A toy company with its own toolroom and assembly lines wants a hand-controlled caged mini quadcopter for indoor play. A child of eight or older switches it on, tosses it up and steers it by holding a hand near it. There is no separate controller. It will hit walls, furniture and floors, and be grabbed out of the air. The cage has to protect both the rotors and the fingers that reach for them.

It is a cheap toy, so cost settles most arguments. The company will pay for dedicated tools where they lower the cost of each toy, and buys in common parts that others make in quantity. The toy should look metallic red, and a light should show its state to players all round. The battery must be out of reach without a tool. Charging uses the lead that the company already packs with its toys.

| Need | Target or limit |
|---|---|
| Volume | 200,000 a year |
| Size | at most 135 mm across and 55 mm high |
| Flying mass | at most 45 g |
| Supply and hover power | 3.7 V, 9.6 W |
| Flight on one charge | 0.1 h |
| Charging lead | USB Micro-B, plug grip 8 mm thick |
| Charging time | at most 1.5 h |
| Response to a hand | from 100 mm, on four sides and below |
| Fingertip push on the cage | 10 N anywhere, no lasting damage |
| Squeeze across the rim | 20 N anywhere, no lasting damage |
| Access to turning blades | none for the toy standard's finger probe |
| Drop on a hard floor | 850 mm |

The designer's answer:

**Lifting it for six minutes**

Mass drives everything, so I begin with an allowance of 34 g and see what the pieces do to it. Four fixed-pitch rotors steer the toy by speed alone. Two turn clockwise and two anticlockwise, like hands on the same diagonal.

I use the full 135 mm only if it pays. Scaling a 120 mm toy up multiplies disc area by 1.27, but the 13.8 g of cage and frame also grow, by 3.7 g. Hover power then changes by (42.7/39)^1.5 / √1.27 = 1.02. Nothing is gained, so I stay at 120 mm across and 50 mm high. The rotor axes stand 47 mm apart with 40 mm propellers. That leaves 7 mm between neighbouring discs and about 2.2 mm from a blade tip to the nearest lug of the rim.

The pieces add up to 39 g: cage 4.7, frame 9.1, cover and lamp dome 2.3, motors 10.8, propellers 0.8, cell 7.5, board with its switch and connectors 2.9, the rest 1.3. My allowance is overrun by 5 g.

A 7 x 16 mm coreless motor turns 63,000 rpm free at 3.7 V, so it gives 3.7 / 6,597 rad/s = 0.56 mN m per ampere. At its rated 1.1 A, less 0.08 A idle, that is 0.57 mN m. I estimate a hover at 28,100 rpm and 0.94 A, which is 0.86 x 0.56 = 0.48 mN m. At the 45 g limit it would be 0.55, so close to the rating that closer guards in the airflow could use up the rest. The motors' heat must be tried at that weight. A 6 x 15 mm motor is lighter, but I estimate it would hover at about one and a half times its rated torque. At full throttle I expect 34,800 rpm, so lift is 39 x (34,800/28,100)² = 60 g, 1.5 times the weight. The propellers press straight onto the 1 mm shafts; gears would add parts and bearings to a cheap toy.

At 68 % duty the four motors draw 4 x 0.94 x 0.68 = 2.6 A. Six minutes take 0.26 Ah, so I choose a 0.3 Ah lithium-polymer pouch. Its 25C rating, 7.5 A, covers the 5.6 A peak.

**A cage that opens along one axis**

Caging each rotor in its own duct is the obvious alternative. Four ducts 42 mm across, 10 mm tall and 1 mm thick weigh about 5.5 g and still leave the blades open above and below. One cage round everything does more for its mass. I split it at 29 mm, near the blades' height, into a domed lattice above and a bowl-shaped frame below. Both halves then open along the rotor axes.

At 200,000 a year, injection moulds pay. Cage, frame and cover are ABS, which fills these thin walls and takes the metallic red coat. Only the frame needs slides, four of them, for the holes in its rim that face sideways. The propellers are PP, which bends where a stiffer plastic would chip.

The frame carries three guard rings, 1.2 mm wide. A 10 N fingertip on the middle ring, 2.5 mm deep with a free span of about 33 mm, gives 10 x 33 / 8 / 1.25 mm³ = 33 MPa, under ABS's yield near 42. The outer ring is free over about 39 mm. At 1.6 mm deep it would see 5 x 39 / 8 / 0.51 = 48 MPa from only 5 N, so I make it 2.7 mm deep: 10 x 39 / 8 / 1.46 = 33 MPa at the full 10 N. These sums take the rings' ends as held rigidly. If the spokes twist and let them turn, the stress can reach twice that, so 10 N isn't shown until the spokes' stiffness is worked out.

Four 1.4 x 5 mm screws on the diagonals hold the cage from below. Lips on the frame stand behind its eight tabs, so the rims cannot slide off each other.

**Seeing a hand**

Reflected infrared needs only small, cheap parts. Emitters on the central pod would need no wires. A hand 100 mm outside the rim, though, is about 142 mm from the pod's side and gets half the light, (100/142)², with struts in the way. I put four emitters in the rim and a fifth under the board, each in a black silicone sleeve that stops stray light.

Two receivers under the board serve all sides without any wiring. Their lenses face down, so a side echo only grazes them. That is the price of leaving receivers out of the rim, and I pulse the rim emitters at 0.11 A to make up for it.

**Packing the middle**

Side by side, cell and board would be over 50 mm long and block the downwash. I stack them: cell below in a well, board above, and over the board a translucent dome for the state lamps. A sponge pad between them, squeezed from 4 to 2.8 mm, keeps both from rattling. The well sits 0.8 mm off centre and clears an 8 mm plug grip by about 0.3 mm with the board centred. The pod's walls would let the board shift by nearly as much, so the opening round the charging socket holds it to 0.12 mm. That leaves 0.2 mm at worst. An 8.5 mm grip could rub.

The slide switch is rated at 0.3 A, so it only turns on a transistor that carries the motors' current. A shunt in the cell's return shows a blocked rotor, and the controller is to stop all motors within 0.1 s.

Each motor stands in a cup of the frame, gripped over 9 mm by four ribs that crush on the can. Ledges under the can take the push when the propeller goes on. It sheds 0.94² x 0.63 ohm = 0.56 W in a hover, so the cup has side slots and the cover's cap leaves the outer side open to the downwash.

Motor leads run inside the covered arms. Emitter leads lie in open channels in the spokes, which no blade sweeps over, each pair under a keeper. Every lead ends in a keyed plug. The emitters' three-pole plugs do not fit the motors' two-pole sockets, and nothing is soldered once the cell is there. The cell's plug shares each polarity between two 3 A contacts. That makes 6 A for the 5.6 A peak, but only if both carry the same, so their heat at full throttle must be measured.

**Building and opening it**

1. Plug the cell into the finished board, stick the two together with the pad and lower them into the pod.
2. Press in the motors, lay the sleeved emitters in their cradles and push in the eight plugs.
3. Fit the cover with its cemented dome and drive four screws from below.
4. Press on the propellers, dotted blades on dotted cups.
5. Fit the cage and drive the last four screws.

A new propeller costs four screws. A new cell costs all eight, with the propellers off.

**Against the brief**

- Volume: suits moulded parts and bought drives, but the mould cavities and assembly time for 200,000 a year are still to be worked out. Cost: not costed. Tools, bought parts and labour must be priced.
- Size: met, 120 x 50 mm against 135 x 55 mm.
- Mass: met by the budget, 39.4 g so far. Of the changes asked for below, the fourth ring adds about 0.4 g, the thicker lattice 1.8 g and its new ribs 0.7 g, together 2.9 g. That leaves 2.7 g for a stronger rim and a larger cell, so the 45 g limit is at risk.
- Hover power: 2.6 A x 3.7 V = 9.6 W for the motors alone, with no margin for the electronics. Their 0.09 A adds 0.3 W, so it is missed. At 45 g it grows to 9.6 x (45/39)^1.5 + 0.3 = 12.2 W, before any airflow lost to closer guards.
- Flight time: 0.27 of 0.30 Ah used in 0.1 h, electronics included. To be tested.
- Charging: the 8 mm grip clears the well by 0.2 mm at worst. At 0.3 A a charge takes about an hour, plus the taper at its end. With a larger cell the current must rise in step. Both to be tested.
- Hand at 100 mm: to be tested, the sides above all. So is the start from a toss, which the board's inertial sensor has to recognise.
- Fingertip push: missed, by the lattice. On a thin rib, free over 18 mm next to the rim, 10 N gives 10 x 18 / 8 / 0.217 = 104 MPa. The lattice must be 1.6 mm deep, which alone brings that only to 41 MPa. A light spoke, free over 26.2 mm, would still see 10 x 26.2 / 8 / 0.725 = 45 MPa, and a rib of the outer star, free over 25 mm, 10 x 25 / 8 / 0.64 = 49 MPa, so the ribs added against the finger probe must meet the long ribs midway. Lattice and guard rings must then both be worked out with ends that can turn.
- Squeeze: missed. Between its supports I estimate that the rim yields from about 13 N. It needs thicker walls on closer supports.
- Finger probe: missed. The gaps between rings are 10.3 and 9.1 mm, those beside the pod about 13 mm, and some lattice windows pass a 9 mm circle. Closer ribs would cost mass and airflow. The blocked-rotor stop limits the harm but does not replace a guard, so this must be settled before sale. A fourth ring, with all four spread evenly over the 43 mm of bowl between pod and rim, leaves gaps of (43 - 4 x 1.2) / 5 = 7.6 mm. With a rib across each wide window, that must keep out the probe's 8.6 mm tip.
- Drop: 0.039 x 9.81 x 0.85 = 0.33 J, or 65 N on average if stopped in 5 mm. That is well above what the rim takes in a squeeze: missed. A stiffer rim stops shorter and harder, so the new one must take up the whole 0.38 J of a 45 g toy without cracking or letting the cage open. To be tested.
- Battery behind screws, and red finish: met.
- State light: shows all round, but the hub hides it from straight above.

The model that follows doesn't yet have the thicker lattice, the added ribs, the fourth ring, the stronger rim or the larger cell. Next:

1. Redraw cage and frame, with the well still clear of the charging plug. The mass must stay within 45 g, where six minutes take at least 0.33 Ah and need a larger cell.
2. Try probe, push, squeeze, drop, hover, motor heat, flight time, charging, the cell plug's heat, the start from a toss and the response to a hand on samples.
3. Ask the company whether the hover power measured at 45 g, at least 12 W, is acceptable.

Release waits for all three, and for the costing.

design.py (build123d, millimetres) builds the pieces and their assembly, and ends with product, the parts list, where each made piece names the folder of its shop programs. Its other words: bodies: what moves as one, the first standing still; joins: how the copies of a body hold; joints: a tree, each at 0 in the pose drawn; holds_by: the pair that keeps a setting, or hand, or load; stops: copies that meet at the end of a range; cables: drawn only; order: each copy with the way it comes from, and how far; show: about six seconds of the product at work; yearly: how many are made in a year; spec: the ratings, loads, sizes and flows of such a product; drives: what moves each axis; balances: it walks, flies, swims or balances; tolerances: datums, sizes and fits that matter, by piece. Part 1 of 2:

FILE: design.py
"""JJ031 hand-steered caged quadcopter. It stands on its feet; the heavy spokes lie on X and Y."""
import functools
import math

from build123d import *


# ---------------------------------------------------------------- overall
RADIUS = 60
HEIGHT = 50
WALL = 0.9
DRAFT = 1
SLOPE = math.tan(math.radians(DRAFT))
DECK = 18  # top of the frame's flat middle, where the cover sits
JOINT = 29  # seam between frame and cage
RIM_WALL = 1.2
RIM_INNER = RADIUS - RIM_WALL
AXES = (0, 90, 180, 270)
DIAGONALS = (45, 135, 225, 315)

# ---------------------------------------------------------------- upper cage
SKIN, CAGE_WALL = 1, 1.1  # depth of the lattice; wall of the rim and its tabs
HUB_RADIUS, HUB_BORDER, PLINTH_RADIUS, SHOULDER_RADIUS = 10.2, 0.5, 22, 49  # where the dome's curve changes
HUB_Z, PLINTH_Z, SHOULDER_Z = 47.9, 46, 42.4  # its heights there
HUB_STEP = 0.4  # the hub cap's edge stands above the lattice
RING_TOP, RING_FOOT = 34.6, 33.8  # the cage's own rim, above its tabs
LATTICE_Z = 44  # the ribs have their widths at this height
HEAVY_SPOKE, LIGHT_SPOKE, STAR_RIB, THIN_RIB = 2.9, 1.7, 1.5, 1.3
SMALL_STAR = (19.5, 12.3)  # radius of its tips on the axes, and of its valleys on the diagonals
THIN_RIB_START = 14.2  # on the small star's side
INNER_STAR = (39.5, 29, 38.5)  # radius on the axes, between, and on the diagonals
OUTER_STAR = (62, 40.8, 57.5)  # its ribs meet the rim beside the heavy spokes
WINDOW_CORNER, RIB_EDGE = 0.55, 0.35
PIP_DIAMETER, PIP_HEIGHT, PIP_DIMPLE = 2, 0.3, 1
TAB_WIDTH, TAB_DRAFT = 8, 10

# ---------------------------------------------------------------- rim joint: a screw on each diagonal, and two lips behind every tab
SEAT_INNER, SEAT_RADIUS = 56.2, 5  # the cage's rounded block over each screw
LUG_WIDTH, LUG_INNER, LUG_CORNER = 5.8, 55.5, 1.5
RIM_SCREW_RADIUS, RIM_BOSS, LUG_GRIP = 58, 3.4, 1.5
HEAD_POCKET, LUG_HOLE, RIM_PILOT_DEPTH = 3.2, 1.9, 6.3
LIP_INNER, LIP_HEIGHT, LIP_PLAY = 57, 2.2, 0.3
LIP_FACE = RADIUS - CAGE_WALL - LIP_PLAY
FINGER_INNER, FINGER_WIDTH, FINGER_PRESS = 56.6, 1.1, 0.15  # under each heavy spoke: it stands behind the frame's rim and holds a sleeve down
SHUT_OFF = 3  # lean of the faces on which a mould's halves meet
LEAN = math.tan(math.radians(SHUT_OFF))

# ---------------------------------------------------------------- lower frame
BOWL_START, RIM_FOOT = 38.5, 26.6  # the deck curves up from this radius to the rim
GUARD_RINGS = (33.2, 44.7, 55)
GUARD_WIDTH = 1.2
GUARD_DEPTHS = (1.9, 2.5, 2.7)
CHANNEL_WIDTH, CHANNEL_DEPTH = 1.4, 0.9  # for the emitters' wires, in the spokes on X and Y
KEEPER_RADIUS, KEEPER_LENGTH, KEEPER_GAP = 27, 1.6, 0.5  # a finger over each channel; the wires go in one by one beside it
STRUT_WIDTH, STRUT_DEPTH = 1.8, 2.8  # from each cup to the rim
ARM_START, ARM_ROOT, ARM_TIP = 13, 9.4, 5.6  # radius where an arm begins, its width there and at the motor
POD_HALF, POD_DIAGONAL, POD_BULGE, POD_CORNER = 18, 20.8, 0.4, 3  # half widths across the curved sides and across the arms' roots
POD_FOOT = 10
BAY_START, BAY_ROOF = 3.6, 13.6  # two opposite corners of the pod are set back, and a receiver looks out of each
WELL_AT, WELL_FOOT, WELL_PLAY = (0, -0.8), 4.6, (0.8, 0.6)
VENT_LENGTH, VENT_WIDTH, VENT_PITCH, VENTS = 17.5, 2.4, 4.3, 7
CUP_BORE, CUP_FOOT = 7.5, 3.4
CUP_RIB_GRIP, CUP_LEDGE = 0.08, 1  # the ribs' crests, 6.92 +-0.04 across, crush on the 7 mm can
CUP_VENT, CUP_VENT_TOP = 2.8, 14  # a cooling slot in each side
LEAD_SLOT, LEAD_SLOT_REACH = 1.9, 5.6  # the motor's leads rise in it, in plain view
FOOT_TIP, FOOT_ROOT = 2, 3.2
MARK_DIAMETER, MARK_HEIGHT = 1, 0.3  # a dot on each anticlockwise blade, and beside the cups that take them
SENSOR_Z = 23.5
SOCKET_FRONT, SOCKET_TOP, SOCKET_MOUTH = 58.6, 24.8, 3.8
SOCKET_GRIP = 0.2  # squeeze on the soft sleeve, across and along
COLLAR_BORE = 3.6
PLAY = 0.2  # round the parts that pass through the pod's floor

# ---------------------------------------------------------------- body cover and lamp dome
COVER_WALL, CANOPY_WALL = 1, 0.9
CANOPY_RADIUS = 17.2
BRIM_TOP, COVER_TOP, CANOPY_TOP = 19.6, 21.6, 24.2  # heights of the brim, the arms and the canopy
CAP_HOLE, CAP_PLAY = 4.6, 0.2  # play round the can and over it
CAP_END = 1.6  # each cap ends so far short of its motor's axis, and leaves the can in the downwash
DOT_RADIUS, DOT_PITCH, DOT_DIAMETER = 24, 3.3, 1.8  # three in each arm; the middle one is a screw's pilot
CANOPY_VENT_RADIUS, CANOPY_VENT = 11.6, (4.4, 7)
PEG_INNER, PEG_ACROSS, PEG_WIDTH = 14.9, -6.5, 1.1  # four pegs set the cover in the pod and hold the board down
POST_AT = (15.7, 11.1)  # four posts; one backs the board against the charging plug, whichever way round the cover sits
DOME_RADIUS, DOME_FLANGE, DOME_SEAT, DOME_TOP, DOME_PLAY = 6.4, 7.6, 22.3, 28, 0.1
BEZEL_WIDTH = 1.3

# ---------------------------------------------------------------- screws: thread-forming pan head 1.4 x 5
SCREW, SCREW_LENGTH, SCREW_HEAD = 1.4, 5, (2.7, 1.1)
PILOT, CLEARANCE, BOSS = 1.1, 1.7, 3

# ---------------------------------------------------------------- drives: 0716 coreless motor
ROTOR_PITCH = 47
ROTOR_RADIUS = ROTOR_PITCH / math.sqrt(2)
ROTOR_ANGLES = (38, 109, 35, 46)
MOTOR_DIAMETER, MOTOR_LENGTH, MOTOR_Z = 7, 16, 7.5
SHAFT, SHAFT_OUT = 1, 5
CAN_WALL, BRUSH_CAP = 0.25, 1.6
MOTOR_TOP = MOTOR_Z + MOTOR_LENGTH
CAP_TOP = MOTOR_TOP + CAP_PLAY + COVER_WALL

# ---------------------------------------------------------------- propeller
PROP_RADIUS = 20
PROP_HUB, PROP_HUB_HEIGHT = 3.6, 5.5
PROP_BORE, PROP_GRIP, PROP_BORE_DEPTH = 1.1, 0.08, 3.6  # three flats in the bore, round 0.92 +-0.03, crush on the motor's 1 mm shaft
PROP_Z = MOTOR_TOP + SHAFT_OUT - PROP_BORE_DEPTH
BLADE_Z = 3.5
BLADE_THICKNESS, BLADE_LAND, BLADE_CAMBER = 0.9, 0.6, 0.05
BLADE = [(1, 2.2, 30), (3, 3.1, 34), (5, 4.6, 32), (8, 6.4, 25), (11, 7.2, 19), (14, 7.1, 15), (17, 6.1, 13), (19, 4.5, 11), (PROP_RADIUS, 2.6, 11)]  # radius, width, angle

# ---------------------------------------------------------------- board, cell and sensors
BOARD_Z, BOARD_THICKNESS, BOARD_GAP = 15.8, 0.8, 0.3
BOARD_TOP = BOARD_Z + BOARD_THICKNESS
BOARD_RESTS = [(14.5, 11.6, 0), (-14.5, 11.6, 0), (14.5, -12.8, 0), (-14.5, -12.8, 0), (0.4, 15.5, 90)]  # x, y and direction of the ribs under the board
REST_LENGTH, REST_PLAY = 5, 0.15  # the pad lifts the board off them, against the cover's pegs
CELL_SIZE, CELL_POCKET = (32, 20.5, 7.5), (5.5, 16, 3.5)  # a 752030 pack at its largest, with protection circuit and tape; the room for its leads
CELL_Z = WELL_FOOT + WALL
PAD_AT, PAD_SIZE, PAD_CORNER, PAD_SHEET = (-1.5, -0.8), (16, 12), 1.5, 4  # soft sponge, squeezed by 30 % between cell and board with about 4 N
PAD_Z = CELL_Z + CELL_SIZE[2]
EMITTER_DIAMETER, EMITTER_LENGTH, EMITTER_FLANGE = 3, 5.2, (3.8, 1)  # T-1 package
LEAD, LEAD_PITCH, LEAD_HOLE, LEAD_OUT = 0.45, 2.54, 0.8, 0.6
SLEEVE_DIAMETER, SLEEVE_BORE, SLEEVE_LENGTH = 4.6, 2.8, 5.5
WRAP_SKIN, WRAP_NECK, WRAP_LENGTH, WRAP_TAIL = 0.2, 2.8, 11, 1.7
SHOULDER = SOCKET_FRONT + SOCKET_GRIP - SLEEVE_LENGTH - EMITTER_FLANGE[1] - WRAP_SKIN  # the wall behind a rim emitter's flange
EMITTER_AT = (0, -14.4)  # the downward one; the board shuts the top of its sleeve
RECEIVERS = [(7, 13.4, 0), (-7, -13.4, 180)]  # x, y and direction
RECEIVER_SIZE, RECEIVER_LENS, RECEIVER_LENS_AT, RECEIVER_SPAN = (4, 5, 2.5), 3, 1, 6.6  # Everlight IRM-H638T
JACK_AT, JACK_SIZE, JACK_FLARE = (-5.8, 15.05), (7.5, 2.4, 5.6), (8, 2.9, 0.6)  # upright USB Micro-B socket, Wuerth 614105150721
JACK_MOUTH, JACK_TONGUE = (6.9, 1.85, 4.1), (5, 0.6, 3)  # USB Micro-B
JACK_PITCH, JACK_ROWS, JACK_PIN_HOLE, JACK_LUGS, JACK_LUG_HOLE = 0.65, (0.22, -0.78), 0.44, 7.15, 1.35
SWITCH_AT, SWITCH_SIZE = (7, -14.3), (8.6, 3.6, 3.6)  # SS12D00
KNOB, KNOB_LENGTH, KNOB_TRAVEL = 1.5, 6, 2
SLIDER = (4, 2.4, 1.6)

# ---------------------------------------------------------------- leads: keyed Molex Pico-EZmate plugs, pressed into their sockets with a fingertip
PLUG_PITCH, PLUG_BACK, PLUG_FRONT, PLUG_HEIGHT, PLUG_WALL, PLUG_FLOOR = 1.2, -2, 2.5, 1.55, 0.6, 0.3
PLUG_WIRE_Z, PLUG_GRIP = 0.85, 0.04
MOTOR_PLUG_RADIUS, MOTOR_POLES = 16.4, 2  # plus is on pin 1 in all four
SENSOR_PLUG_RADII, SENSOR_POLES = (12.8, 10.2, 12.8, 10.2), 3  # too wide for a motor's socket; the middle pole is empty, so a motor's plug closes no circuit here
CELL_PLUG_AT, CELL_POLES = (12, -4.2), 5  # under the board: two plus, the thermistor, two minus
MOTOR_WIRE, SENSOR_WIRE, CELL_WIRE = 0.6, 0.5, 0.7

UP = (Align.CENTER, Align.CENTER, Align.MIN)


def polar(radius, angle, across=0):
    """The point at that radius and angle, moved anticlockwise by across."""
    c, s = math.cos(math.radians(angle)), math.sin(math.radians(angle))
    return (radius * c - across * s, radius * s + across * c)


def turned(angles):
    return Locations(*[Rot(Z=angle) for angle in angles])


def drafted(outline, start, end, draft=DRAFT):
    """The outline at height start, drawn up or down to end and narrowing on the way."""
    with BuildPart() as part:
        extrude(outline, amount=abs(end - start), dir=(0, 0, 1), taper=draft)
        if end < start:
            mirror(about=Plane.XY, mode=Mode.REPLACE)
    return Pos(Z=start) * part.part


def spun(*profile):
    """A round solid about Z from (radius, height) corners."""
    with BuildPart() as part:
        with BuildSketch(Plane.XZ):
            Polygon(*profile, align=None)
        revolve(axis=Axis.Z)
    return part.part


def oblong(length, width, corner=0, at=(0, 0)):
    with BuildSketch() as outline, Locations(at):
        if corner:
            RectangleRounded(length, width, corner)
        else:
            Rectangle(length, width)
    return outline.sketch


def outward(start, width):
    """A strip along X from the radius start to beyond the rim."""
    return oblong(RADIUS + 1 - start, width, at=((RADIUS + 1 + start) / 2, 0))


def octagon(inset=0):
    """Outline of the pod, the cover and the board."""
    side = POD_HALF - POD_BULGE - inset * 0.9
    corner = (POD_DIAGONAL - inset) * math.sqrt(2) - side
    with BuildSketch() as outline:
        with BuildLine():
            for angle in AXES:
                ThreePointArc(polar(side, angle, -corner), polar(POD_HALF - inset, angle), polar(side, angle, corner))
                Line(polar(side, angle, corner), polar(side, angle + 90, -corner))
        make_face()
        fillet(outline.vertices(), POD_CORNER - inset)
    return outline.sketch


def arm_outline(inset=0):
    """One arm along X, from inside the pod to the motor's axis."""
    root, tip = ARM_ROOT / 2 - inset, ARM_TIP / 2 - inset
    with BuildSketch() as outline:
        Polygon((ARM_START, -root), (ROTOR_RADIUS, -tip), (ROTOR_RADIUS, tip), (ARM_START, root), align=None)
    return outline.sketch


def lead_holes():
    """Where leads pass through the board: name, places and hole size."""
    row = lambda at, pitch, count: [(at[0] + pitch * (k - (count - 1) / 2), at[1]) for k in range(count)]
    return {
        "switch": (row(SWITCH_AT, LEAD_PITCH, 3), LEAD_HOLE),
        "emitter": (row(EMITTER_AT, LEAD_PITCH, 2), LEAD_HOLE),
        "jack pins": ([(x, y + JACK_ROWS[k % 2]) for k, (x, y) in enumerate(row(JACK_AT, JACK_PITCH, 5))], JACK_PIN_HOLE),
        "jack lugs": (row(JACK_AT, JACK_LUGS, 2), JACK_LUG_HOLE),
    }


def pilot_hole(mouth, end):
    """The hole for a screw that comes from below, with its lead-in."""
    return spun((0, mouth), (SCREW / 2, mouth), (PILOT / 2 + 0.02, mouth + 0.3), (PILOT / 2 - 0.02, end), (0, end))


def mark(z):
    """The dot of an anticlockwise rotor, on a face at height z."""
    return spun((0, z - 0.3), (MARK_DIAMETER / 2 + 0.1, z - 0.3), (MARK_DIAMETER / 2 - 0.1, z + MARK_HEIGHT), (0, z + MARK_HEIGHT))


# ================================================================ upper cage
CROWN = (SHOULDER_RADIUS**2 - PLINTH_RADIUS**2) / (2 * (PLINTH_Z - SHOULDER_Z))  # radius of the dome's gentle part


@functools.cache
def dome(depth, rim):
    """The solid dome, lowered by depth, with a skirt of radius rim down to the seam."""
    way = lambda radius: Vector(math.sqrt(CROWN**2 - radius**2), -radius)
    hub, plinth, shoulder = (HUB_RADIUS, HUB_Z - depth), (PLINTH_RADIUS, PLINTH_Z - depth), (SHOULDER_RADIUS, SHOULDER_Z - depth)
    ring = (rim - (RING_TOP - JOINT) * SLOPE, RING_TOP - depth / 2)
    with BuildPart() as part:
        with BuildSketch(Plane.XZ):
            with BuildLine():
                cap = TangentArc((0, HEIGHT - depth), hub if depth else (HUB_RADIUS - HUB_STEP / 4, HUB_Z + HUB_STEP), tangent=(1, 0))
                if not depth:
                    Line(cap @ 1, hub)
                crown = TangentArc(shoulder, plinth, tangent=-way(SHOULDER_RADIUS))
                TangentArc(plinth, hub, tangent=crown % 1)
                TangentArc(shoulder, ring, tangent=way(SHOULDER_RADIUS))
                Polyline(ring, (rim, JOINT), (0, JOINT), (0, HEIGHT - depth))
            make_face()
        revolve(axis=Axis.Z)
    return Rot(Z=45) * part.part


def lattice_windows():
    """An eighth of the 56 openings between the ribs, as they are at the level of the hub's top."""
    narrower = 2 * (HEIGHT - LATTICE_Z) * SLOPE
    ribs = [
        ((0, 0), polar(RADIUS, 0), HEAVY_SPOKE),
        ((0, 0), polar(RADIUS, 45), LIGHT_SPOKE),
        (polar(THIN_RIB_START, 22.5), polar(RADIUS, 22.5), THIN_RIB),
        (polar(SMALL_STAR[0], 0), polar(SMALL_STAR[1], 45), STAR_RIB),
        *[(polar(star[k], 22.5 * k), polar(star[1], 22.5), STAR_RIB) for star in (INNER_STAR, OUTER_STAR) for k in (0, 2)],
    ]
    with BuildSketch() as eighth:
        Circle(RIM_INNER)
        Polygon((0, 0), polar(2 * RADIUS, 0), polar(2 * RADIUS, 45), align=None, mode=Mode.INTERSECT)
        Circle(HUB_RADIUS + HUB_BORDER, mode=Mode.SUBTRACT)
        for start, end, width in ribs:
            middle = (Vector(start) + Vector(end)) / 2
            SlotCenterPoint(middle, end, width - narrower, mode=Mode.SUBTRACT)
        with Locations(polar(SEAT_INNER + SEAT_RADIUS, 45)):
            Circle(SEAT_RADIUS, mode=Mode.SUBTRACT)
        fillet(eighth.vertices(), WINDOW_CORNER)
    return eighth.sketch


@functools.cache
def rim_gaps():
    """The eight slots between the tabs on which the cage stands."""
    half, reach = TAB_WIDTH / 2, 2 * RADIUS
    with BuildPart() as part:
        with BuildSketch(Plane.XY.offset(JOINT)):
            with turned(AXES + DIAGONALS):
                Polygon(polar(SHOULDER_RADIUS, 0, half), polar(reach, 0, half), polar(reach, 45, -half), polar(SHOULDER_RADIUS, 45, -half), align=None)
        extrude(amount=RING_FOOT - JOINT, taper=TAB_DRAFT)
    return part.part


@functools.cache
def cage_room():
    """The room under the cage, less the four bosses, with their pilot holes."""
    with BuildPart() as part:
        add(dome(SKIN, RADIUS - CAGE_WALL))
        with PolarLocations(RIM_SCREW_RADIUS, 4, 45):
            add(spun((0, JOINT), (RIM_BOSS / 2, JOINT), (RIM_BOSS / 2 + 0.15, SHOULDER_Z), (0, SHOULDER_Z)), mode=Mode.SUBTRACT)
            add(pilot_hole(JOINT, JOINT + RIM_PILOT_DEPTH))
    return part.part


@functools.cache
def cage_fingers():
    """A rib under each heavy spoke, which reaches down behind the frame's rim onto the emitter's sleeve."""
    tip, root, face = SENSOR_Z + SLEEVE_DIAMETER / 2 - FINGER_PRESS, FINGER_INNER - 0.3, SOCKET_FRONT - PLAY
    with BuildPart() as finger:
        with BuildSketch(Plane.XZ):
            Polygon((FINGER_INNER, tip), (face - 0.5, tip), (face - 0.04, tip + 1), (face, JOINT), (RIM_INNER + 0.4, JOINT), (RIM_INNER + 0.4, SHOULDER_Z), (root, SHOULDER_Z), align=None)
        extrude(amount=FINGER_WIDTH, both=True)
        add(drafted(oblong(4 * RADIUS, FINGER_WIDTH + 0.2), SHOULDER_Z, tip, 0.6), mode=Mode.INTERSECT)
        add(dome(SKIN / 2, RADIUS - CAGE_WALL / 2) + Pos(Z=tip) * Cylinder(RADIUS, JOINT - tip, align=UP), mode=Mode.INTERSECT)
    return [Rot(Z=angle) * finger.part for angle in AXES]


@functools.cache
def cage_skin():
    """The cage as seen from above, solid: the dome with its windows, rounded ribs and pips."""
    eighth = drafted(lattice_windows(), HEIGHT, RING_FOOT)
    pip_z = PLINTH_Z - (INNER_STAR[0] ** 2 - PLINTH_RADIUS**2) / (2 * CROWN)
    with BuildPart() as skin:
        add(dome(0, RADIUS))
        with turned(AXES):
            add([eighth, eighth.mirror(Plane.XZ)], mode=Mode.SUBTRACT)
        top = [face for face in skin.faces() if face.geom_type not in (GeomType.PLANE, GeomType.CONE)]
        fillet([edge for face in top for edge in face.edges() if edge.geom_type != GeomType.CIRCLE], RIB_EDGE)
        with PolarLocations(INNER_STAR[0], 4), Locations((0, 0, pip_z - 0.3)):
            Cone(PIP_DIAMETER / 2 + 0.1, PIP_DIAMETER / 2 - 0.25, PIP_HEIGHT + 0.3, align=UP)
        with PolarLocations(INNER_STAR[0], 4), Locations((0, 0, pip_z)):
            Cone(PIP_DIMPLE / 2 - 0.2, PIP_DIMPLE / 2, PIP_HEIGHT, align=UP, mode=Mode.SUBTRACT)
    return skin.part


@functools.cache
def make_upper_cage():
    with BuildPart() as cage:
        add(cage_skin())
        add(cage_room(), mode=Mode.SUBTRACT)
        add(rim_gaps(), mode=Mode.SUBTRACT)
        add(cage_fingers())
    return cage.part


# ================================================================ lower frame
BOWL = ((RIM_INNER - BOWL_START) ** 2 + (RIM_FOOT - DECK) ** 2) / (2 * (RIM_FOOT - DECK))  # radius of the curve from deck to rim
SOCKET_WIDTH, SOCKET_BACK = SLEEVE_DIAMETER + 2 * WALL + 0.2, SHOULDER - WALL - 0.2
CUP_OUTSIDE = CUP_BORE / 2 + WALL + (DECK - MOTOR_Z) * SLOPE  # radius at the deck
ARM_FOOT = DECK - CHANNEL_DEPTH - WALL


def bowl_z(radius):
    return DECK + BOWL - math.sqrt(BOWL**2 - max(radius - BOWL_START, 0) ** 2)


def bowl_section(depth, edge):
    """Half a section of all that lies above the deck and its curve, or above a face that much deeper, out to edge."""
    rise = DECK + BOWL - math.sqrt((BOWL + depth) ** 2 - (edge - BOWL_START) ** 2)
    with BuildSketch(Plane.XZ) as section:
        with BuildLine():
            Line((0, DECK - depth), (BOWL_START, DECK - depth))
            TangentArc((BOWL_START, DECK - depth), (edge, rise), tangent=(1, 0))
            Polyline((edge, rise), (edge + (HEIGHT - rise) * SLOPE, HEIGHT), (0, HEIGHT), (0, DECK - depth))
        make_face()
    return section.sketch


@functools.cache
def above_bowl():
    with BuildPart() as part:
        revolve(bowl_section(0, RIM_INNER), axis=Axis.Z)
    return Rot(Z=22.5) * part.part


def bowl_bar(start, end, width, depth):
    """A bar along X that reaches depth under the bowl's face, and is that wide at the deck."""
    with BuildPart() as part:
        with BuildSketch(Plane.YZ.offset(start)):
            low, high = ARM_FOOT - 1, RIM_FOOT + 1
            Polygon(*[(side * (width / 2 + (z - DECK) * SLOPE), z) for side, z in ((-1, low), (1, low), (1, high), (-1, high))], align=None)
        extrude(amount=end - start)
        extrude(Pos(Y=-width) * bowl_section(depth, RADIUS), amount=2 * width, dir=(0, 1, 0), mode=Mode.INTERSECT)
    return part.part


def guard_rings():
    with BuildPart() as part:
        with BuildSketch(Plane.XZ) as sections:
            for radius, depth in zip(GUARD_RINGS, GUARD_DEPTHS):
                inner, outer = radius - GUARD_WIDTH / 2, radius + GUARD_WIDTH / 2
                foot = bowl_z(radius) - depth
                Polygon((inner + 0.04, foot), (outer - 0.04, foot), (outer + 0.04, foot + 3.5), (inner - 0.04, foot + 3.5), align=None)
            fillet([v for face in sections.faces() for v in face.vertices().sort_by(Axis.Y)[:2]], 0.4)
        revolve(axis=Axis.Z)
    return part.part


def cup(inset=0):
    """The bullet shape of a motor cup, or with inset the room in it."""
    side = lambda z: (CUP_BORE / 2 + WALL - inset + (z - MOTOR_Z) * SLOPE, z)
    with BuildPart() as part:
        with BuildSketch(Plane.XZ) as section:
            Polygon((0, CUP_FOOT + inset), (1.5 - inset / 3, CUP_FOOT + inset), side(CUP_FOOT + 2.2 + inset / 2), side(DECK + 1), (0, DECK + 1), align=None)
            fillet(section.vertices().sort_by(Axis.Y)[2], 2.2 - inset)
        revolve(axis=Axis.Z)
    return part.part


def cup_room():
    """The room in a cup: four ribs grip the can, and their ledges carry it."""
    grip = (MOTOR_DIAMETER - CUP_RIB_GRIP) / 2
    with BuildSketch() as wedge:
        Polygon((grip - 0.2, 0), (grip + 3.3, -2), (grip + 3.3, 2), align=None)
    with BuildPart() as rib:
        with BuildSketch(Plane.XZ):
            Polygon((grip, MOTOR_Z), (CUP_OUTSIDE, MOTOR_Z), (CUP_OUTSIDE, DECK - 0.3), (grip + 0.4, DECK - 0.3), (grip, DECK - 1.5), align=None)
        extrude(amount=WALL, both=True)
        add(drafted(wedge.sketch, MOTOR_Z, DECK, 0.6), mode=Mode.INTERSECT)
        with BuildSketch(Plane.XZ):
            Polygon((grip - CUP_LEDGE - 0.1, CUP_FOOT), (CUP_OUTSIDE, CUP_FOOT), (CUP_OUTSIDE, MOTOR_Z), (grip - CUP_LEDGE, MOTOR_Z), align=None)
        extrude(amount=WALL, both=True)
        add(drafted(oblong(4 * CUP_OUTSIDE, WALL + 0.2), CUP_FOOT, DECK, 0.6), mode=Mode.INTERSECT)
    with BuildPart() as part:
        add(cup(WALL))
        with turned(DIAGONALS):
            add(rib.part, mode=Mode.SUBTRACT)
    return part.part


def cup_slot(width, top, reach):
    """A slot through a cup's side on +X, from its nose up to top."""
    with BuildPart() as part:
        for z in (top, CUP_FOOT - 1):
            wider = (top - z) * LEAN
            inner = math.sqrt(CUP_BORE**2 - width**2) / 2 - 0.1 - wider
            with BuildSketch(Plane.XY.offset(z)), Locations((inner, 0)):
                Rectangle(reach + wider - inner, width + 2 * wider, align=(Align.MIN, Align.CENTER))
        loft(ruled=True)
    return part.part


def well(inset, top):
    """The cell's well up to top, or with inset the room in it."""
    length, width = [size + play + 2 * (WALL - inset + (top - CELL_Z) * SLOPE) for size, play in zip(CELL_SIZE, WELL_PLAY)]
    with BuildPart() as part:
        add(drafted(oblong(length, width, 1.8 - inset, WELL_AT), top, WELL_FOOT + inset))
        fillet(part.edges().group_by(Axis.Z)[0], 1.3 - inset)
    return part.part


def bays(wall=0):
    """The two corners that are cut from under the pod, or with wall from the room in it."""
    corner = drafted(oblong(POD_HALF, POD_HALF, at=(BAY_START - wall + POD_HALF / 2, POD_HALF / 2 + 5)), POD_FOOT - 1, BAY_ROOF + wall)
    return [Rot(Z=angle) * corner for *_, angle in RECEIVERS]


def trough(start, end, width):
    """An open, round-bottomed bed along X, that wide at the rim emitters' axis."""
    top = JOINT + LIP_HEIGHT + 1
    wider = 2 * (top - SENSOR_Z) * SLOPE
    with BuildPart() as part:
        add(drafted(oblong(end - start + wider, width + wider, at=((start + end) / 2, 0)), top, SENSOR_Z - width / 2))
        fillet(part.edges().group_by(Axis.Z)[0].filter_by(Axis.X), width / 2 - 0.25)
    return part.part


@functools.cache
def cradle():
    """A rim emitter's bed between the front wall and the shoulder, and the notch in the shoulder for its leads."""
    with BuildPart() as part:
        add([trough(SHOULDER, SOCKET_FRONT, SLEEVE_DIAMETER - SOCKET_GRIP), trough(SOCKET_BACK - 0.5, SHOULDER + 1, WRAP_NECK + PLAY)])
        with BuildSketch(Plane.XZ):  # the shoulder's lead-in
            Polygon((SHOULDER + 0.1, SOCKET_TOP - 0.6), (SHOULDER + 0.1, SOCKET_TOP + 0.1), (SHOULDER - 0.4, SOCKET_TOP + 0.1), align=None)
        extrude(amount=SLEEVE_DIAMETER / 2 - SOCKET_GRIP, both=True)
    return part.part


def screw_pocket():
    """The pocket for a screw's head under a lug, and the hole above it."""
    seat, foot = JOINT - LUG_GRIP, DECK
    with BuildSketch() as outline, Locations((RIM_SCREW_RADIUS + 2, 0)):
        SlotCenterToCenter(4, HEAD_POCKET + 2 * (seat - foot) * SLOPE * 0.6)
    with BuildPart() as part:
        add(drafted(outline.sketch, foot, seat, 0.6))
        with Locations((RIM_SCREW_RADIUS, 0)):
            add(spun((0, seat), (LUG_HOLE / 2 + 0.03, seat), (LUG_HOLE / 2, JOINT), (0, JOINT)))
    return part.part


def keeper_window():
    """The opening in a channel's floor through which the underside of its finger is moulded."""
    top, foot = DECK + 0.1, ARM_FOOT - 1
    with BuildPart() as part:
        for z in (top, foot):
            out, into_wall = (top - z) * LEAN, (top - z + 2) * SLOPE
            with BuildSketch(Plane.XY.offset(z)), Locations((KEEPER_RADIUS, -CHANNEL_WIDTH / 2 - into_wall)):
                Rectangle(KEEPER_LENGTH + 0.1 + 2 * out, CHANNEL_WIDTH - KEEPER_GAP + 0.02 + into_wall + out, align=(Align.CENTER, Align.MIN))
        loft(ruled=True)
    return part.part


@functools.cache
def frame_skin():
    """The frame as seen from below, solid: pod, arms, cups, spokes, rings, sockets and rim."""
    with BuildPart() as pod:
        add(drafted(octagon(-SLOPE), DECK + 1, POD_FOOT))
        fillet(pod.edges().group_by(Axis.Z)[0], 1.2)
        add(bays(), mode=Mode.SUBTRACT)
        add(well(0, BAY_ROOF + WALL))
        with Locations(EMITTER_AT):
            add(spun((0, WELL_FOOT), (COLLAR_BORE / 2 + WALL, WELL_FOOT), (COLLAR_BORE / 2 + WALL + 0.1, POD_FOOT + WALL), (0, POD_FOOT + WALL)))
    with BuildPart() as leg:
        add(cup())
        add(spun((0, 0), (FOOT_TIP / 2, 0), (FOOT_ROOT / 2, CUP_FOOT + 0.2), (0, CUP_FOOT + 0.2)))
        fillet(leg.edges().group_by(Axis.Z)[0], 0.5)
    with BuildPart() as socket:
        add(drafted(outward(SOCKET_BACK - 0.15, SOCKET_WIDTH + 0.3), RIM_FOOT + 1, SENSOR_Z - SLEEVE_DIAMETER / 2 - WALL))
        fillet(socket.edges().group_by(Axis.Z)[0].filter_by(Axis.X), 2.2)
    with BuildPart() as lug:
        add(drafted(lug_outline(0.15), RIM_FOOT + 1, DECK + 1))
        add(bowl_bar(LUG_INNER - 1, RADIUS, LUG_WIDTH + 1, STRUT_DEPTH - 0.6), mode=Mode.INTERSECT)
    with BuildPart() as skin:
        add([pod.part, guard_rings()])
        with turned(AXES):
            add([bowl_bar(POD_HALF - WALL, SHOULDER + 2, CHANNEL_WIDTH + 2 * WALL, CHANNEL_DEPTH + WALL), socket.part])
        with turned(DIAGONALS):
            add([drafted(arm_outline(-SLOPE), DECK + 1, ARM_FOOT), Pos(ROTOR_RADIUS) * leg.part])
            add([bowl_bar(ROTOR_RADIUS, RIM_SCREW_RADIUS, STRUT_WIDTH, STRUT_DEPTH), lug.part])
        add(spun((RIM_INNER - 0.5, RIM_FOOT), (RADIUS + 1, RIM_FOOT), (RADIUS + 1, JOINT), (RIM_INNER - 0.5, JOINT)))
        add(spun((0, -1), (RADIUS - (JOINT + 1) * SLOPE, -1), (RADIUS + SLOPE, JOINT + 1), (0, JOINT + 1)), mode=Mode.INTERSECT)
        add(above_bowl(), mode=Mode.SUBTRACT)
    return skin.part


@functools.cache
def frame_rooms():
    """What is hollow under the deck: pod, well, arms, cups, wire channels and the openings in their floors."""
    floor, sleeve_seat, bed = POD_FOOT + WALL, BOARD_Z - SLEEVE_LENGTH + SOCKET_GRIP, SLEEVE_DIAMETER / 2 + PLAY / 2
    with BuildPart() as pod:
        add(drafted(octagon(WALL - SLOPE), DECK + 1, floor))
        fillet(pod.edges().group_by(Axis.Z)[0], 0.4)
        add(bays(WALL), mode=Mode.SUBTRACT)
        add(well(WALL, BOARD_Z - 0.5))
        with Locations(*[Location((x, y), angle) for x, y, angle in BOARD_RESTS]):
            add(drafted(oblong(REST_LENGTH, WALL + 0.2), POD_FOOT, BOARD_Z - REST_PLAY), mode=Mode.SUBTRACT)
        with Locations(EMITTER_AT):
            add(spun((0, WELL_FOOT), (COLLAR_BORE / 2 - 0.06, WELL_FOOT), (COLLAR_BORE / 2, sleeve_seat), (bed - 0.2, sleeve_seat), (bed, floor - 0.1), (bed + 0.02, floor + 1), (0, floor + 1)))
        for x, y, _ in RECEIVERS:
            add(drafted(oblong(RECEIVER_SIZE[0] + 3 * PLAY, RECEIVER_SIZE[1] + 3 * PLAY, 0.3, (x, y)), BOARD_Z - 1, BOARD_Z - RECEIVER_SIZE[2] - 0.4))
        add(drafted(oblong(JACK_FLARE[0] + 3 * PLAY, JACK_FLARE[1] + 1.5 * PLAY, 0.3, JACK_AT), floor + 1, POD_FOOT - 1))  # close across: it keeps the plug's grip off the well
        add(drafted(oblong(KNOB + KNOB_TRAVEL + 4 * PLAY, KNOB + 4 * PLAY, 0.4, SWITCH_AT), floor + 1, POD_FOOT - 1))
        with Locations(WELL_AT), GridLocations(VENT_PITCH, 0, VENTS, 1):
            add(drafted(oblong(VENT_WIDTH, VENT_LENGTH, 0.7), CELL_Z + 1, WELL_FOOT - 1))
    with BuildPart() as arm:
        add(drafted(arm_outline(WALL - SLOPE), DECK + 1, DECK - CHANNEL_DEPTH))
        with Locations((DOT_RADIUS, 0)):
            add(spun((0, ARM_FOOT), (BOSS / 2 + 0.05, ARM_FOOT), (BOSS / 2, DECK + 1), (0, DECK + 1)), mode=Mode.SUBTRACT)
            add(spun((0, ARM_FOOT - 1), (CLEARANCE / 2, ARM_FOOT - 1), (CLEARANCE / 2 + 0.04, DECK + 1), (0, DECK + 1)))
            with GridLocations(0, BOSS + 2 * MOTOR_WIRE + 2, 1, 2):  # a nib pinches each lead against the boss
                add(drafted(oblong(1.2, 2), ARM_FOOT, DECK + 1), mode=Mode.SUBTRACT)
    with BuildPart() as rooms:
        add(pod.part)
        with turned(AXES):
            add([bowl_bar(POD_HALF - 2 * WALL, SOCKET_BACK - 2, CHANNEL_WIDTH, CHANNEL_DEPTH), cradle()])
        with turned(DIAGONALS):
            add([arm.part, Pos(ROTOR_RADIUS) * cup_room()])
    return rooms.part


def lug_outline(wider=0):
    """A lug along X, from its rounded inner end to beyond the rim."""
    return oblong(2 * (RADIUS - LUG_INNER + wider), LUG_WIDTH + 2 * wider, LUG_CORNER + wider, (RADIUS, 0))


def lips(width, gap):
    """Two lips on +X that stand behind a tab of the cage, with a lead-in."""
    top = JOINT + LIP_HEIGHT
    with BuildPart() as part:
        with BuildSketch(Plane.XZ):
            Polygon((LIP_INNER - 0.15, DECK + 4), (RADIUS, DECK + 4), (RADIUS, JOINT), (LIP_FACE, JOINT), (LIP_FACE - 0.05, top - 0.7), (LIP_FACE - 0.5, top), (LIP_INNER, top), align=None)
        extrude(amount=width, both=True)
        add(drafted(oblong(4 * RADIUS, width), DECK + 4, top, 0.6), mode=Mode.INTERSECT)
        add(drafted(oblong(4 * RADIUS, gap + 0.1), top, JOINT), mode=Mode.SUBTRACT)
    return part.part


@functools.cache
def frame_uprights():
    """What stands above the bowl inside the rim: the sockets' walls, the wire keepers, the lugs, the lips and the rotors' dots."""
    reach = CHANNEL_WIDTH - KEEPER_GAP + WALL - 0.05
    with BuildPart() as socket:
        add([drafted(outward(SOCKET_BACK, SOCKET_WIDTH), DECK + 2, SOCKET_TOP), lips(SOCKET_WIDTH - 0.1, SLEEVE_DIAMETER - 1)])
        add(cradle(), mode=Mode.SUBTRACT)
    with BuildPart() as part:
        with turned(AXES):
            add([socket.part, drafted(oblong(KEEPER_LENGTH, reach, at=(KEEPER_RADIUS, CHANNEL_WIDTH / 2 - KEEPER_GAP - reach / 2)), DECK - 0.1, DECK + WALL + 0.1)])
        with turned(DIAGONALS):
            add([drafted(lug_outline(), DECK + 5, JOINT, 0.6), lips(LUG_WIDTH - 0.1, RIM_BOSS + 2 * PLAY)])
        with PolarLocations(ROTOR_RADIUS + CUP_OUTSIDE + 0.2, 2, 135):
            add(mark(DECK))
        add(above_bowl(), mode=Mode.INTERSECT)
    return part.part


@functools.cache
def frame_windows():
    """What is open from below: the keepers' windows, the screws' pockets and the slots in the cups."""
    with BuildPart() as slots:
        with turned((90, 270)):
            add(cup_slot(CUP_VENT, CUP_VENT_TOP, CUP_OUTSIDE + 0.5))
        with turned((180,)):
            add(cup_slot(LEAD_SLOT, DECK - CHANNEL_DEPTH + 0.1, LEAD_SLOT_REACH))
    with BuildPart() as part:
        with turned(AXES):
            add(keeper_window())
        with turned(DIAGONALS):
            add([screw_pocket(), Pos(ROTOR_RADIUS) * slots.part])
    return part.part


def socket_pin(reach):
    """The hole through which a rim emitter shines, along X."""
    hole = SOCKET_MOUTH / 2
    profile = [(0, SOCKET_FRONT - 0.3), (hole, SOCKET_FRONT - 0.3), (hole + 0.02, RADIUS - 0.7), (hole + 0.35, RADIUS - 0.2), (hole + 0.35 + (reach - RADIUS) * SLOPE, reach), (0, reach)]
    return Pos(Z=SENSOR_Z) * Rot(Y=90) * spun(*profile)


@functools.cache
def make_lower_frame():
    with BuildPart() as frame:
        add(frame_skin())
        add(frame_rooms(), mode=Mode.SUBTRACT)
        add(frame_uprights())
        add(frame_windows(), mode=Mode.SUBTRACT)
        with turned(AXES):
            add(socket_pin(RADIUS + 1), mode=Mode.SUBTRACT)
    return frame.part


# ================================================================ body cover
def cover_body(inset=0):
    """The cover, solid, or with inset the room under it."""
    foot, top, cap_top = DECK - bool(inset), COVER_TOP - inset, CAP_TOP - inset
    skin = CANOPY_WALL if inset else 0
    with BuildPart() as middle:
        add(drafted(octagon(inset), foot, BRIM_TOP - skin, 3))
        if not inset:
            fillet(middle.edges().group_by(Axis.Z)[-1], 0.5)
        with BuildSketch(Plane.XZ):
            with BuildLine():
                edge = (CANOPY_RADIUS - skin * 1.3, DECK + 0.3)
                crown = TangentArc((0, CANOPY_TOP - skin), (CANOPY_RADIUS - 4.4, COVER_TOP + 0.4 - skin), tangent=(1, 0))
                TangentArc(crown @ 1, edge, tangent=crown % 1)
                Polyline(edge, (0, edge[1]), crown @ 0)
            make_face()
            if inset:
                Polygon((0, DOME_SEAT), (CANOPY_RADIUS, DOME_SEAT), (CANOPY_RADIUS, CAP_TOP), (0, CAP_TOP), align=None, mode=Mode.SUBTRACT)
            else:
                Polygon((0, DOME_SEAT), (DOME_RADIUS + BEZEL_WIDTH + 0.2, DOME_SEAT), (DOME_RADIUS + BEZEL_WIDTH, CAP_TOP), (0, CAP_TOP), align=None)
        revolve(axis=Axis.Z)
    with BuildPart() as arm:
        add(drafted(arm_outline(inset), foot, top, 3))
        fillet(arm.edges().group_by(Axis.Z)[-1].sort_by(SortBy.LENGTH)[-2:], 1.2 - inset)
    neck = MOTOR_DIAMETER / 2 + CAP_PLAY + COVER_WALL - inset
    with BuildPart() as cap:
        add(spun((0, foot), (CUP_OUTSIDE - inset, foot), (neck, cap_top), (0, cap_top)))
        if not inset:
            fillet(cap.edges().group_by(Axis.Z)[-1], 0.9)
    with BuildPart() as part:
        add(middle.part)
        with turned(DIAGONALS):
            add([arm.part, Pos(ROTOR_RADIUS) * cap.part])
    return part.part


def cap_ends():
    """What is left open beyond each cap."""
    end = drafted(oblong(2 * CUP_OUTSIDE, 3 * CUP_OUTSIDE, at=(ROTOR_RADIUS - CAP_END + CUP_OUTSIDE, 0)), MOTOR_TOP + 2, DECK, SHUT_OFF)
    return [Rot(Z=angle) * end for angle in DIAGONALS]


@functools.cache
def cover_openings():
    """The dome's hole, the canopy's vents, the open side of each cap and the three dots of each arm."""
    roof, hole = COVER_TOP - COVER_WALL, DOME_RADIUS + DOME_PLAY
    with BuildPart() as part:
        add(spun((0, DOME_SEAT), (hole, DOME_SEAT), (hole + 0.05, CAP_TOP + 1), (0, CAP_TOP + 1)))
        with turned(AXES):
            add(drafted(oblong(*CANOPY_VENT, 1.2, (CANOPY_VENT_RADIUS, 0)), CANOPY_TOP, BRIM_TOP))
        with PolarLocations(ROTOR_RADIUS, 4, 45):
            add(spun((0, MOTOR_TOP - 1), (CAP_HOLE / 2, MOTOR_TOP - 1), (CAP_HOLE / 2 + 0.05, MOTOR_TOP + 2), (0, MOTOR_TOP + 2)))
        add(cap_ends())
        for radius, floor in ((DOT_RADIUS - DOT_PITCH, roof), (DOT_RADIUS, COVER_TOP - 0.3), (DOT_RADIUS + DOT_PITCH, roof)):
            with PolarLocations(radius, 4, 45):
                add(spun((0, floor), (DOT_DIAMETER / 2, floor), (DOT_DIAMETER / 2 + 0.05, COVER_TOP + 1), (0, COVER_TOP + 1)))
    return part.part


@functools.cache
def cover_room():
    """The room under the cover, less the four bosses, with their pilot holes."""
    with BuildPart() as part:
        add(cover_body(COVER_WALL))
        add(cap_ends(), mode=Mode.SUBTRACT)
        with PolarLocations(DOT_RADIUS, 4, 45):
            add(spun((0, DECK), (BOSS / 2, DECK), (BOSS / 2 + 0.05, COVER_TOP), (0, COVER_TOP)), mode=Mode.SUBTRACT)
            add(pilot_hole(DECK, COVER_TOP))
    return part.part


@functools.cache
def cover_pegs():
    """Four ribs that enter the pod, each with a lead-in, and four posts. All end on the board."""
    face, top = POD_HALF - WALL - POD_BULGE / 2 - PLAY, BRIM_TOP - COVER_WALL / 3
    with BuildPart() as peg:
        with BuildSketch(Plane.XZ):
            Polygon((PEG_INNER, BOARD_TOP), (face - 0.4, BOARD_TOP), (face - 0.03, BOARD_TOP + 0.5), (face, DECK), (face + 0.6, DECK), (face + 0.6, top), (PEG_INNER - 0.1, top + 1), align=None)
        extrude(amount=PEG_WIDTH, both=True)
        add(drafted(oblong(4 * POD_HALF, PEG_WIDTH), top, BOARD_TOP), mode=Mode.INTERSECT)
    roof = COVER_TOP - COVER_WALL + 0.1
    post = spun((0, BOARD_TOP), (PEG_WIDTH / 2, BOARD_TOP), (PEG_WIDTH / 2 + 0.07, roof), (0, roof))
    return [Rot(Z=angle) * part for angle in AXES for part in (Pos(Y=PEG_ACROSS) * peg.part, Pos(*POST_AT) * post)]


@functools.cache
def make_body_cover():
    with BuildPart() as cover:
        add(cover_body())
        add(cover_room(), mode=Mode.SUBTRACT)
        add(cover_openings(), mode=Mode.SUBTRACT)
        add(cover_pegs())
    return cover.part


def dome_body(inset=0):
    """The lamp dome without its flange, solid, or with inset the room in it."""
    foot, radius = DOME_SEAT - COVER_WALL, DOME_RADIUS - inset
    with BuildPart() as part:
        add(spun((0, foot), (radius + 0.03, foot), (radius - 0.2, DOME_TOP - inset), (0, DOME_TOP - inset)))
        fillet(part.edges().group_by(Axis.Z)[-1], DOME_TOP - CAP_TOP + 0.6 - inset)
    return part.part


@functools.cache
def make_lamp_dome():
    """It takes the light of the four lamps on the board, and spreads it all round"""
    with BuildPart() as lens:
        add([dome_body(), spun((0, DOME_SEAT - COVER_WALL), (DOME_FLANGE, DOME_SEAT - COVER_WALL), (DOME_FLANGE - 0.05, DOME_SEAT), (0, DOME_SEAT))])
        add(dome_body(COVER_WALL), mode=Mode.SUBTRACT)
    return lens.part


# ================================================================ propellers
def blade_line(radius, width, angle):
    """Trailing edge, middle and leading edge of a clockwise blade's mean line, as (y, z)."""
    rise = width / 2 * math.tan(math.radians(angle))
    return [(width / 2, BLADE_Z - rise), (0, BLADE_Z + BLADE_CAMBER * width), (-width / 2, BLADE_Z + rise)]


def blade():
    with BuildPart() as part:
        for row in BLADE:
            trail, middle, lead = blade_line(*row)
            with BuildSketch(Plane.YZ.offset(row[0])):
                with BuildLine():
                    back, face = [[(trail[0], trail[1] + way * BLADE_LAND / 2), (0, middle[1] + way * BLADE_THICKNESS / 2), (lead[0], lead[1] + way * BLADE_LAND / 2)] for way in (1, -1)]
                    Bezier(back[0], (0, 2 * back[1][1] - (back[0][1] + back[2][1]) / 2), back[2])
                    Line(back[2], face[2])
                    Bezier(face[2], (0, 2 * face[1][1] - (face[0][1] + face[2][1]) / 2), face[0])
                    Line(face[0], back[0])
                make_face()
        loft()
    return part.part


def prop_hub():
    radius = PROP_HUB / 2
    with BuildPart() as part:
        add(spun((0, 0), (radius - 0.05, 0), (radius, BLADE_Z), (radius - 0.05, PROP_HUB_HEIGHT), (0, PROP_HUB_HEIGHT)))
        fillet(part.edges().group_by(Axis.Z)[-1], 0.8)
    return part.part


@functools.cache
def clockwise_propeller(marked):
    """Hub and two blades; marked, each blade has a dot on its back."""
    radius, width, _ = BLADE[3]
    with BuildPart() as propeller:
        add(prop_hub())
        with turned((0, 180)):
            add(blade())
        if marked:
            with PolarLocations(radius, 2):
                add(mark(BLADE_Z + BLADE_CAMBER * width + BLADE_THICKNESS / 2))
        with BuildSketch():
            Circle(PROP_BORE / 2)
            RegularPolygon((SHAFT - PROP_GRIP) / 2, 3, major_radius=False, mode=Mode.INTERSECT)
        extrude(amount=PROP_BORE_DEPTH, mode=Mode.SUBTRACT)
        add(spun((0, 0), (PROP_BORE / 2 + 0.25, 0), (0, PROP_BORE / 2 + 0.25)), mode=Mode.SUBTRACT)
    return propeller.part


def make_propeller_cw():
    return clockwise_propeller(False)

@functools.cache
def make_propeller_ccw():
    with BuildPart() as propeller:
        add(clockwise_propeller(True))
        mirror(about=Plane.XZ, mode=Mode.REPLACE)
    return propeller.part


# ================================================================ board, pad and sleeve
def make_control_board():
    with BuildPart() as board:
        with BuildSketch():
            add(octagon(WALL + BOARD_GAP))
            for places, hole in lead_holes().values():
                with Locations(*places):
                    Circle(hole / 2, mode=Mode.SUBTRACT)
        extrude(amount=BOARD_THICKNESS)
    return board.part


def make_cell_pad():
    with BuildPart() as pad:
        with BuildSketch():
            RectangleRounded(*PAD_SIZE, PAD_CORNER)
        extrude(amount=PAD_SHEET)
    return pad.part


def make_sleeve():
    with BuildPart() as sleeve:
        with BuildSketch():
            Circle(SLEEVE_DIAMETER / 2)
            Circle(SLEEVE_BORE / 2, mode=Mode.SUBTRACT)
        extrude(amount=SLEEVE_LENGTH)
    return sleeve.part


# ================================================================ bought units
def make_motor_can():
    """Steel can with its centre tube, the magnet on it and a sintered bush at each end."""
    outer, top, bush, tube, magnet = MOTOR_DIAMETER / 2, MOTOR_LENGTH, SHAFT / 2 + 0.02, 0.75, 2.5
    inner, low = outer - CAN_WALL, BRUSH_CAP + 2.4
    with BuildPart() as can:
        add(spun((inner, 0), (outer - 0.1, 0), (outer, 0.2), (outer, top - 0.3), (outer - 0.3, top), (bush, top), (bush, top - 1.4), (tube, top - 1.4), (tube, low + 1.4), (bush, low + 1.4), (bush, low),
                 (magnet, low), (magnet, top - 1.2), (1.1, top - 1.2), (1.1, top - 0.4), (inner, top - 0.4)))
    return can.part


def make_brush_cap():
    with BuildPart() as cap:
        Cylinder(MOTOR_DIAMETER / 2 - CAN_WALL, BRUSH_CAP, align=UP)
        with Locations((0, 0, BRUSH_CAP / 2)):
            Cylinder(SHAFT, BRUSH_CAP, align=UP, mode=Mode.SUBTRACT)
    return cap.part


def make_armature():
    """Shaft, commutator and the cup-shaped winding."""
    shaft, tip, disc, winding = SHAFT / 2, MOTOR_LENGTH + SHAFT_OUT, BRUSH_CAP + 0.9, (2.65, 3.1)
    with BuildPart() as armature:
        add(spun((0, BRUSH_CAP / 2), (0.7, BRUSH_CAP / 2), (0.7, disc), (winding[1], disc), (winding[1], MOTOR_LENGTH - 1), (winding[0], MOTOR_LENGTH - 1), (winding[0], disc + 0.9),
                 (0.9, disc + 0.9), (0.9, BRUSH_CAP + 2.3), (shaft, BRUSH_CAP + 2.3), (shaft, tip - 0.1), (shaft - 0.1, tip), (0, tip)))
    return armature.part


def make_cell():
    with BuildPart() as cell:
        Box(*CELL_SIZE, align=UP)
        fillet(cell.edges().filter_by(Axis.X), 2)
        chamfer(cell.faces().filter_by(Plane.YZ).edges(), 0.6)
        with Locations((CELL_SIZE[0] / 2, CELL_SIZE[1] / 2, CELL_SIZE[2])):
            Box(*CELL_POCKET, align=Align.MAX, mode=Mode.SUBTRACT)
    return cell.part


def lamp(pitch, reach):
    """A T-1 package that hangs from its back at z = 0, with two leads that end at height reach."""
    with BuildPart() as part:
        with Locations((0, 0, -EMITTER_LENGTH)):
            Cylinder(EMITTER_DIAMETER / 2, EMITTER_LENGTH, align=UP)
        fillet(part.edges().group_by(Axis.Z)[0], EMITTER_DIAMETER / 2 - 0.1)
        with GridLocations(pitch, 0, 2, 1):
            Box(LEAD, LEAD, reach, align=UP)
    return part.part


def make_rim_emitter():
    """Its leads are drawn together under the heat-shrink."""
    with BuildPart() as emitter:
        add(lamp(LEAD_PITCH - 0.6, WRAP_LENGTH / 2))
        with Locations((0, 0, -EMITTER_FLANGE[1])):
            Cylinder(EMITTER_FLANGE[0] / 2, EMITTER_FLANGE[1], align=UP)
    return emitter.part


def make_lead_wrap():
    """The black heat-shrink over a rim emitter's flange and solder joints."""
    start, radius, neck = -EMITTER_FLANGE[1], EMITTER_FLANGE[0] / 2 + WRAP_SKIN, WRAP_NECK / 2
    with BuildPart() as wrap:
        add(spun((0, start), (radius, start), (radius, WRAP_SKIN), (neck, WRAP_SKIN), (neck, 1.7), (radius, 2.3), (radius, WRAP_LENGTH - 5.5), (WRAP_TAIL / 2, start + WRAP_LENGTH), (0, start + WRAP_LENGTH)))
        add(make_rim_emitter(), mode=Mode.SUBTRACT)
    return wrap.part


def make_floor_emitter():
    return lamp(LEAD_PITCH, BOARD_THICKNESS + LEAD_OUT)


def make_receiver():
    """Hangs from the board's underside at z = 0, its lens toward +Y."""
    with BuildPart() as receiver:
        with Locations((0, 0, -RECEIVER_SIZE[2])):
            Box(*RECEIVER_SIZE, align=UP)
        with Locations((0, RECEIVER_LENS_AT, -RECEIVER_SIZE[2])):
            Sphere(RECEIVER_LENS / 2 - 0.02)
        with Locations((0, 0, -0.3)), GridLocations(0, LEAD_PITCH, 1, 2):
            Box(RECEIVER_SPAN, 0.5, 0.3, align=UP)
    return receiver.part


def make_charge_socket():
    """Hangs from the board's underside at z = 0."""
    holes = lead_holes()
    with BuildPart() as jack:
        with Locations((0, 0, -JACK_SIZE[2])):
            Box(*JACK_SIZE, align=UP)
            Box(*JACK_FLARE, align=UP)
            fillet(jack.edges().filter_by(Axis.Z), 0.4)
            Box(*JACK_MOUTH, align=UP, mode=Mode.SUBTRACT)
        with Locations((0, 0.3, JACK_MOUTH[2] - JACK_TONGUE[2] - JACK_SIZE[2])):
            Box(*JACK_TONGUE, align=UP)
        for name, size in (("jack pins", (0.25, 0.2)), ("jack lugs", (0.25, 1.1))):
            with Locations(*[(x - JACK_AT[0], y - JACK_AT[1]) for x, y in holes[name][0]]):
                Box(*size, BOARD_THICKNESS + LEAD_OUT / 2, align=UP)
    return jack.part


def make_plug(poles, grip=PLUG_GRIP):
    """Its wires leave toward +X; two ears take their pull, and one cut corner is its key."""
    width = (poles + 1) * PLUG_PITCH - PLUG_WALL + grip
    with BuildPart() as plug:
        with BuildSketch(Plane.XY.offset(PLUG_FLOOR)) as outline:
            with Locations((PLUG_BACK + PLUG_WALL, 0)):
                Rectangle(PLUG_FRONT - PLUG_BACK - 2 * PLUG_WALL, width, align=(Align.MIN, Align.CENTER))
                chamfer(outline.vertices().group_by(Axis.X)[0].sort_by(Axis.Y)[0], 0.5)
                Rectangle(PLUG_FRONT - PLUG_BACK - PLUG_WALL, width - 1, align=(Align.MIN, Align.CENTER))
        extrude(amount=PLUG_HEIGHT - PLUG_FLOOR)
    return plug.part


def make_plug_socket(poles):
    with BuildPart() as socket:
        with Locations((PLUG_BACK, 0)):
            Box(PLUG_FRONT - PLUG_BACK, (poles + 1) * PLUG_PITCH + PLUG_WALL, PLUG_HEIGHT, align=(Align.MIN, Align.CENTER, Align.MIN))
        add(make_plug(poles, 0), mode=Mode.SUBTRACT)
    return socket.part


def make_switch_body():
    """Hangs from the board's underside at z = 0."""
    with BuildPart() as switch:
        with Locations((0, 0, -SWITCH_SIZE[2])):
            Box(*SWITCH_SIZE, align=UP)
            Box(KNOB + KNOB_TRAVEL, KNOB + 0.1, 1, align=UP, mode=Mode.SUBTRACT)
        with Locations((0, 0, 0.4 - SWITCH_SIZE[2])):
            Box(SLIDER[0] + KNOB_TRAVEL + 0.2, SLIDER[1] + 0.1, SLIDER[2] + 0.05, align=UP, mode=Mode.SUBTRACT)
        with GridLocations(LEAD_PITCH, 0, 3, 1):
            Box(LEAD, LEAD, BOARD_THICKNESS + LEAD_OUT, align=UP)
    return switch.part


def make_switch_slider():
    with BuildPart() as slider:
        with Locations((0, 0, 0.4 - SWITCH_SIZE[2])):
            Box(*SLIDER, align=UP)
        with Locations((0, 0, -SWITCH_SIZE[2] - KNOB_LENGTH)):
            Box(KNOB, KNOB, KNOB_LENGTH + 1, align=UP)
    return slider.part


def make_screw():
    with BuildPart() as screw:
        head, high = SCREW_HEAD[0] / 2, SCREW_HEAD[1]
        add(spun((0, -SCREW_LENGTH), (0.15, -SCREW_LENGTH), (SCREW / 2, 1.1 - SCREW_LENGTH), (SCREW / 2, 0), (head, 0), (head, 0.6), (head - 0.4, high), (0, high)))
        with Locations((0, 0, high)), turned((0, 90)):
            Box(1.5, 0.35, 1.2, mode=Mode.SUBTRACT)
    return screw.part


# ================================================================ leads
def on_frame(angle, points):
    """Cable points given as (radius, across, height, direction) beside the line at that angle."""
    return [["frame", [*polar(r, angle, v), z], [*polar(way[0], angle, way[1]), way[2]]] for r, v, z, way in points]


INWARD, UPWARD, DOWNWARD = (-1, 0, 0), (0, 0, 1), (0, 0, -1)


def motor_lead(angle, side):
    """From the brush cap, round under the can, up in the cup's slot, along the arm between boss and nib, to its plug."""
    bend, riser, level = 3.2 * MOTOR_WIRE, ROTOR_RADIUS - (MOTOR_DIAMETER + MOTOR_WIRE + 0.1) / 2, BOARD_TOP + PLUG_WIRE_Z
    close, wide = side * (MOTOR_WIRE + 0.2) / 2, side * (BOSS + MOTOR_WIRE + 0.06) / 2
    return on_frame(angle, [
        (riser + 2 * bend, close, MOTOR_Z, DOWNWARD), (riser + bend, close, MOTOR_Z - bend, INWARD), (riser, close, MOTOR_Z, UPWARD),
        (riser, close, level - bend, UPWARD), (riser - bend, close, level, INWARD), (DOT_RADIUS, wide, level, INWARD),
        (MOTOR_PLUG_RADIUS + PLUG_FRONT, side * PLUG_PITCH / 2, level, INWARD)])


def sensor_lead(angle, plug_radius, side):
    """From the heat-shrink down into the spoke's channel, under the cover's edge, to its plug."""
    close, level = side * 0.3, BOARD_TOP + PLUG_WIRE_Z
    return on_frame(angle, [
        (SHOULDER + WRAP_SKIN + EMITTER_FLANGE[1] - WRAP_LENGTH, close, SENSOR_Z, INWARD), (GUARD_RINGS[0] - 2, close, level, INWARD),
        (POD_HALF - 0.4, close, level, INWARD), (plug_radius + PLUG_FRONT, side * PLUG_PITCH, level, INWARD)])


def cell_lead(pole):
    """From the protection circuit in a loop to its plug, long enough for the cell to lie beside the board."""
    step, low, high = pole - (CELL_POLES - 1) / 2, PAD_Z - CELL_POCKET[2] + CELL_WIRE / 2 + 0.1, BOARD_Z - PLUG_WIRE_Z
    x, end, bend = (CELL_SIZE[0] - CELL_POCKET[0]) / 2 + step * (CELL_WIRE + 0.1), WELL_AT[1] + CELL_SIZE[1] / 2, (high - low) / 2
    turn, out, back = end - bend - 1, (0, 1, 0), (0, -1, 0)
    return on_frame(0, [(x, end - CELL_POCKET[1], low, out), (x, turn, low, out), (x, turn + bend, low + bend, UPWARD), (x, turn, high, back),
                        (CELL_PLUG_AT[0] + step * PLUG_PITCH, CELL_PLUG_AT[1] + PLUG_FRONT, high, back)])


if __name__ == "__main__":
    rotors = [polar(ROTOR_RADIUS, angle) for angle in DIAGONALS]
    motors = [Location((x, y, MOTOR_Z)) for x, y in rotors]
    propellers = [Location((x, y, PROP_Z), (0, 0, angle)) for (x, y), angle in zip(rotors, ROTOR_ANGLES)]
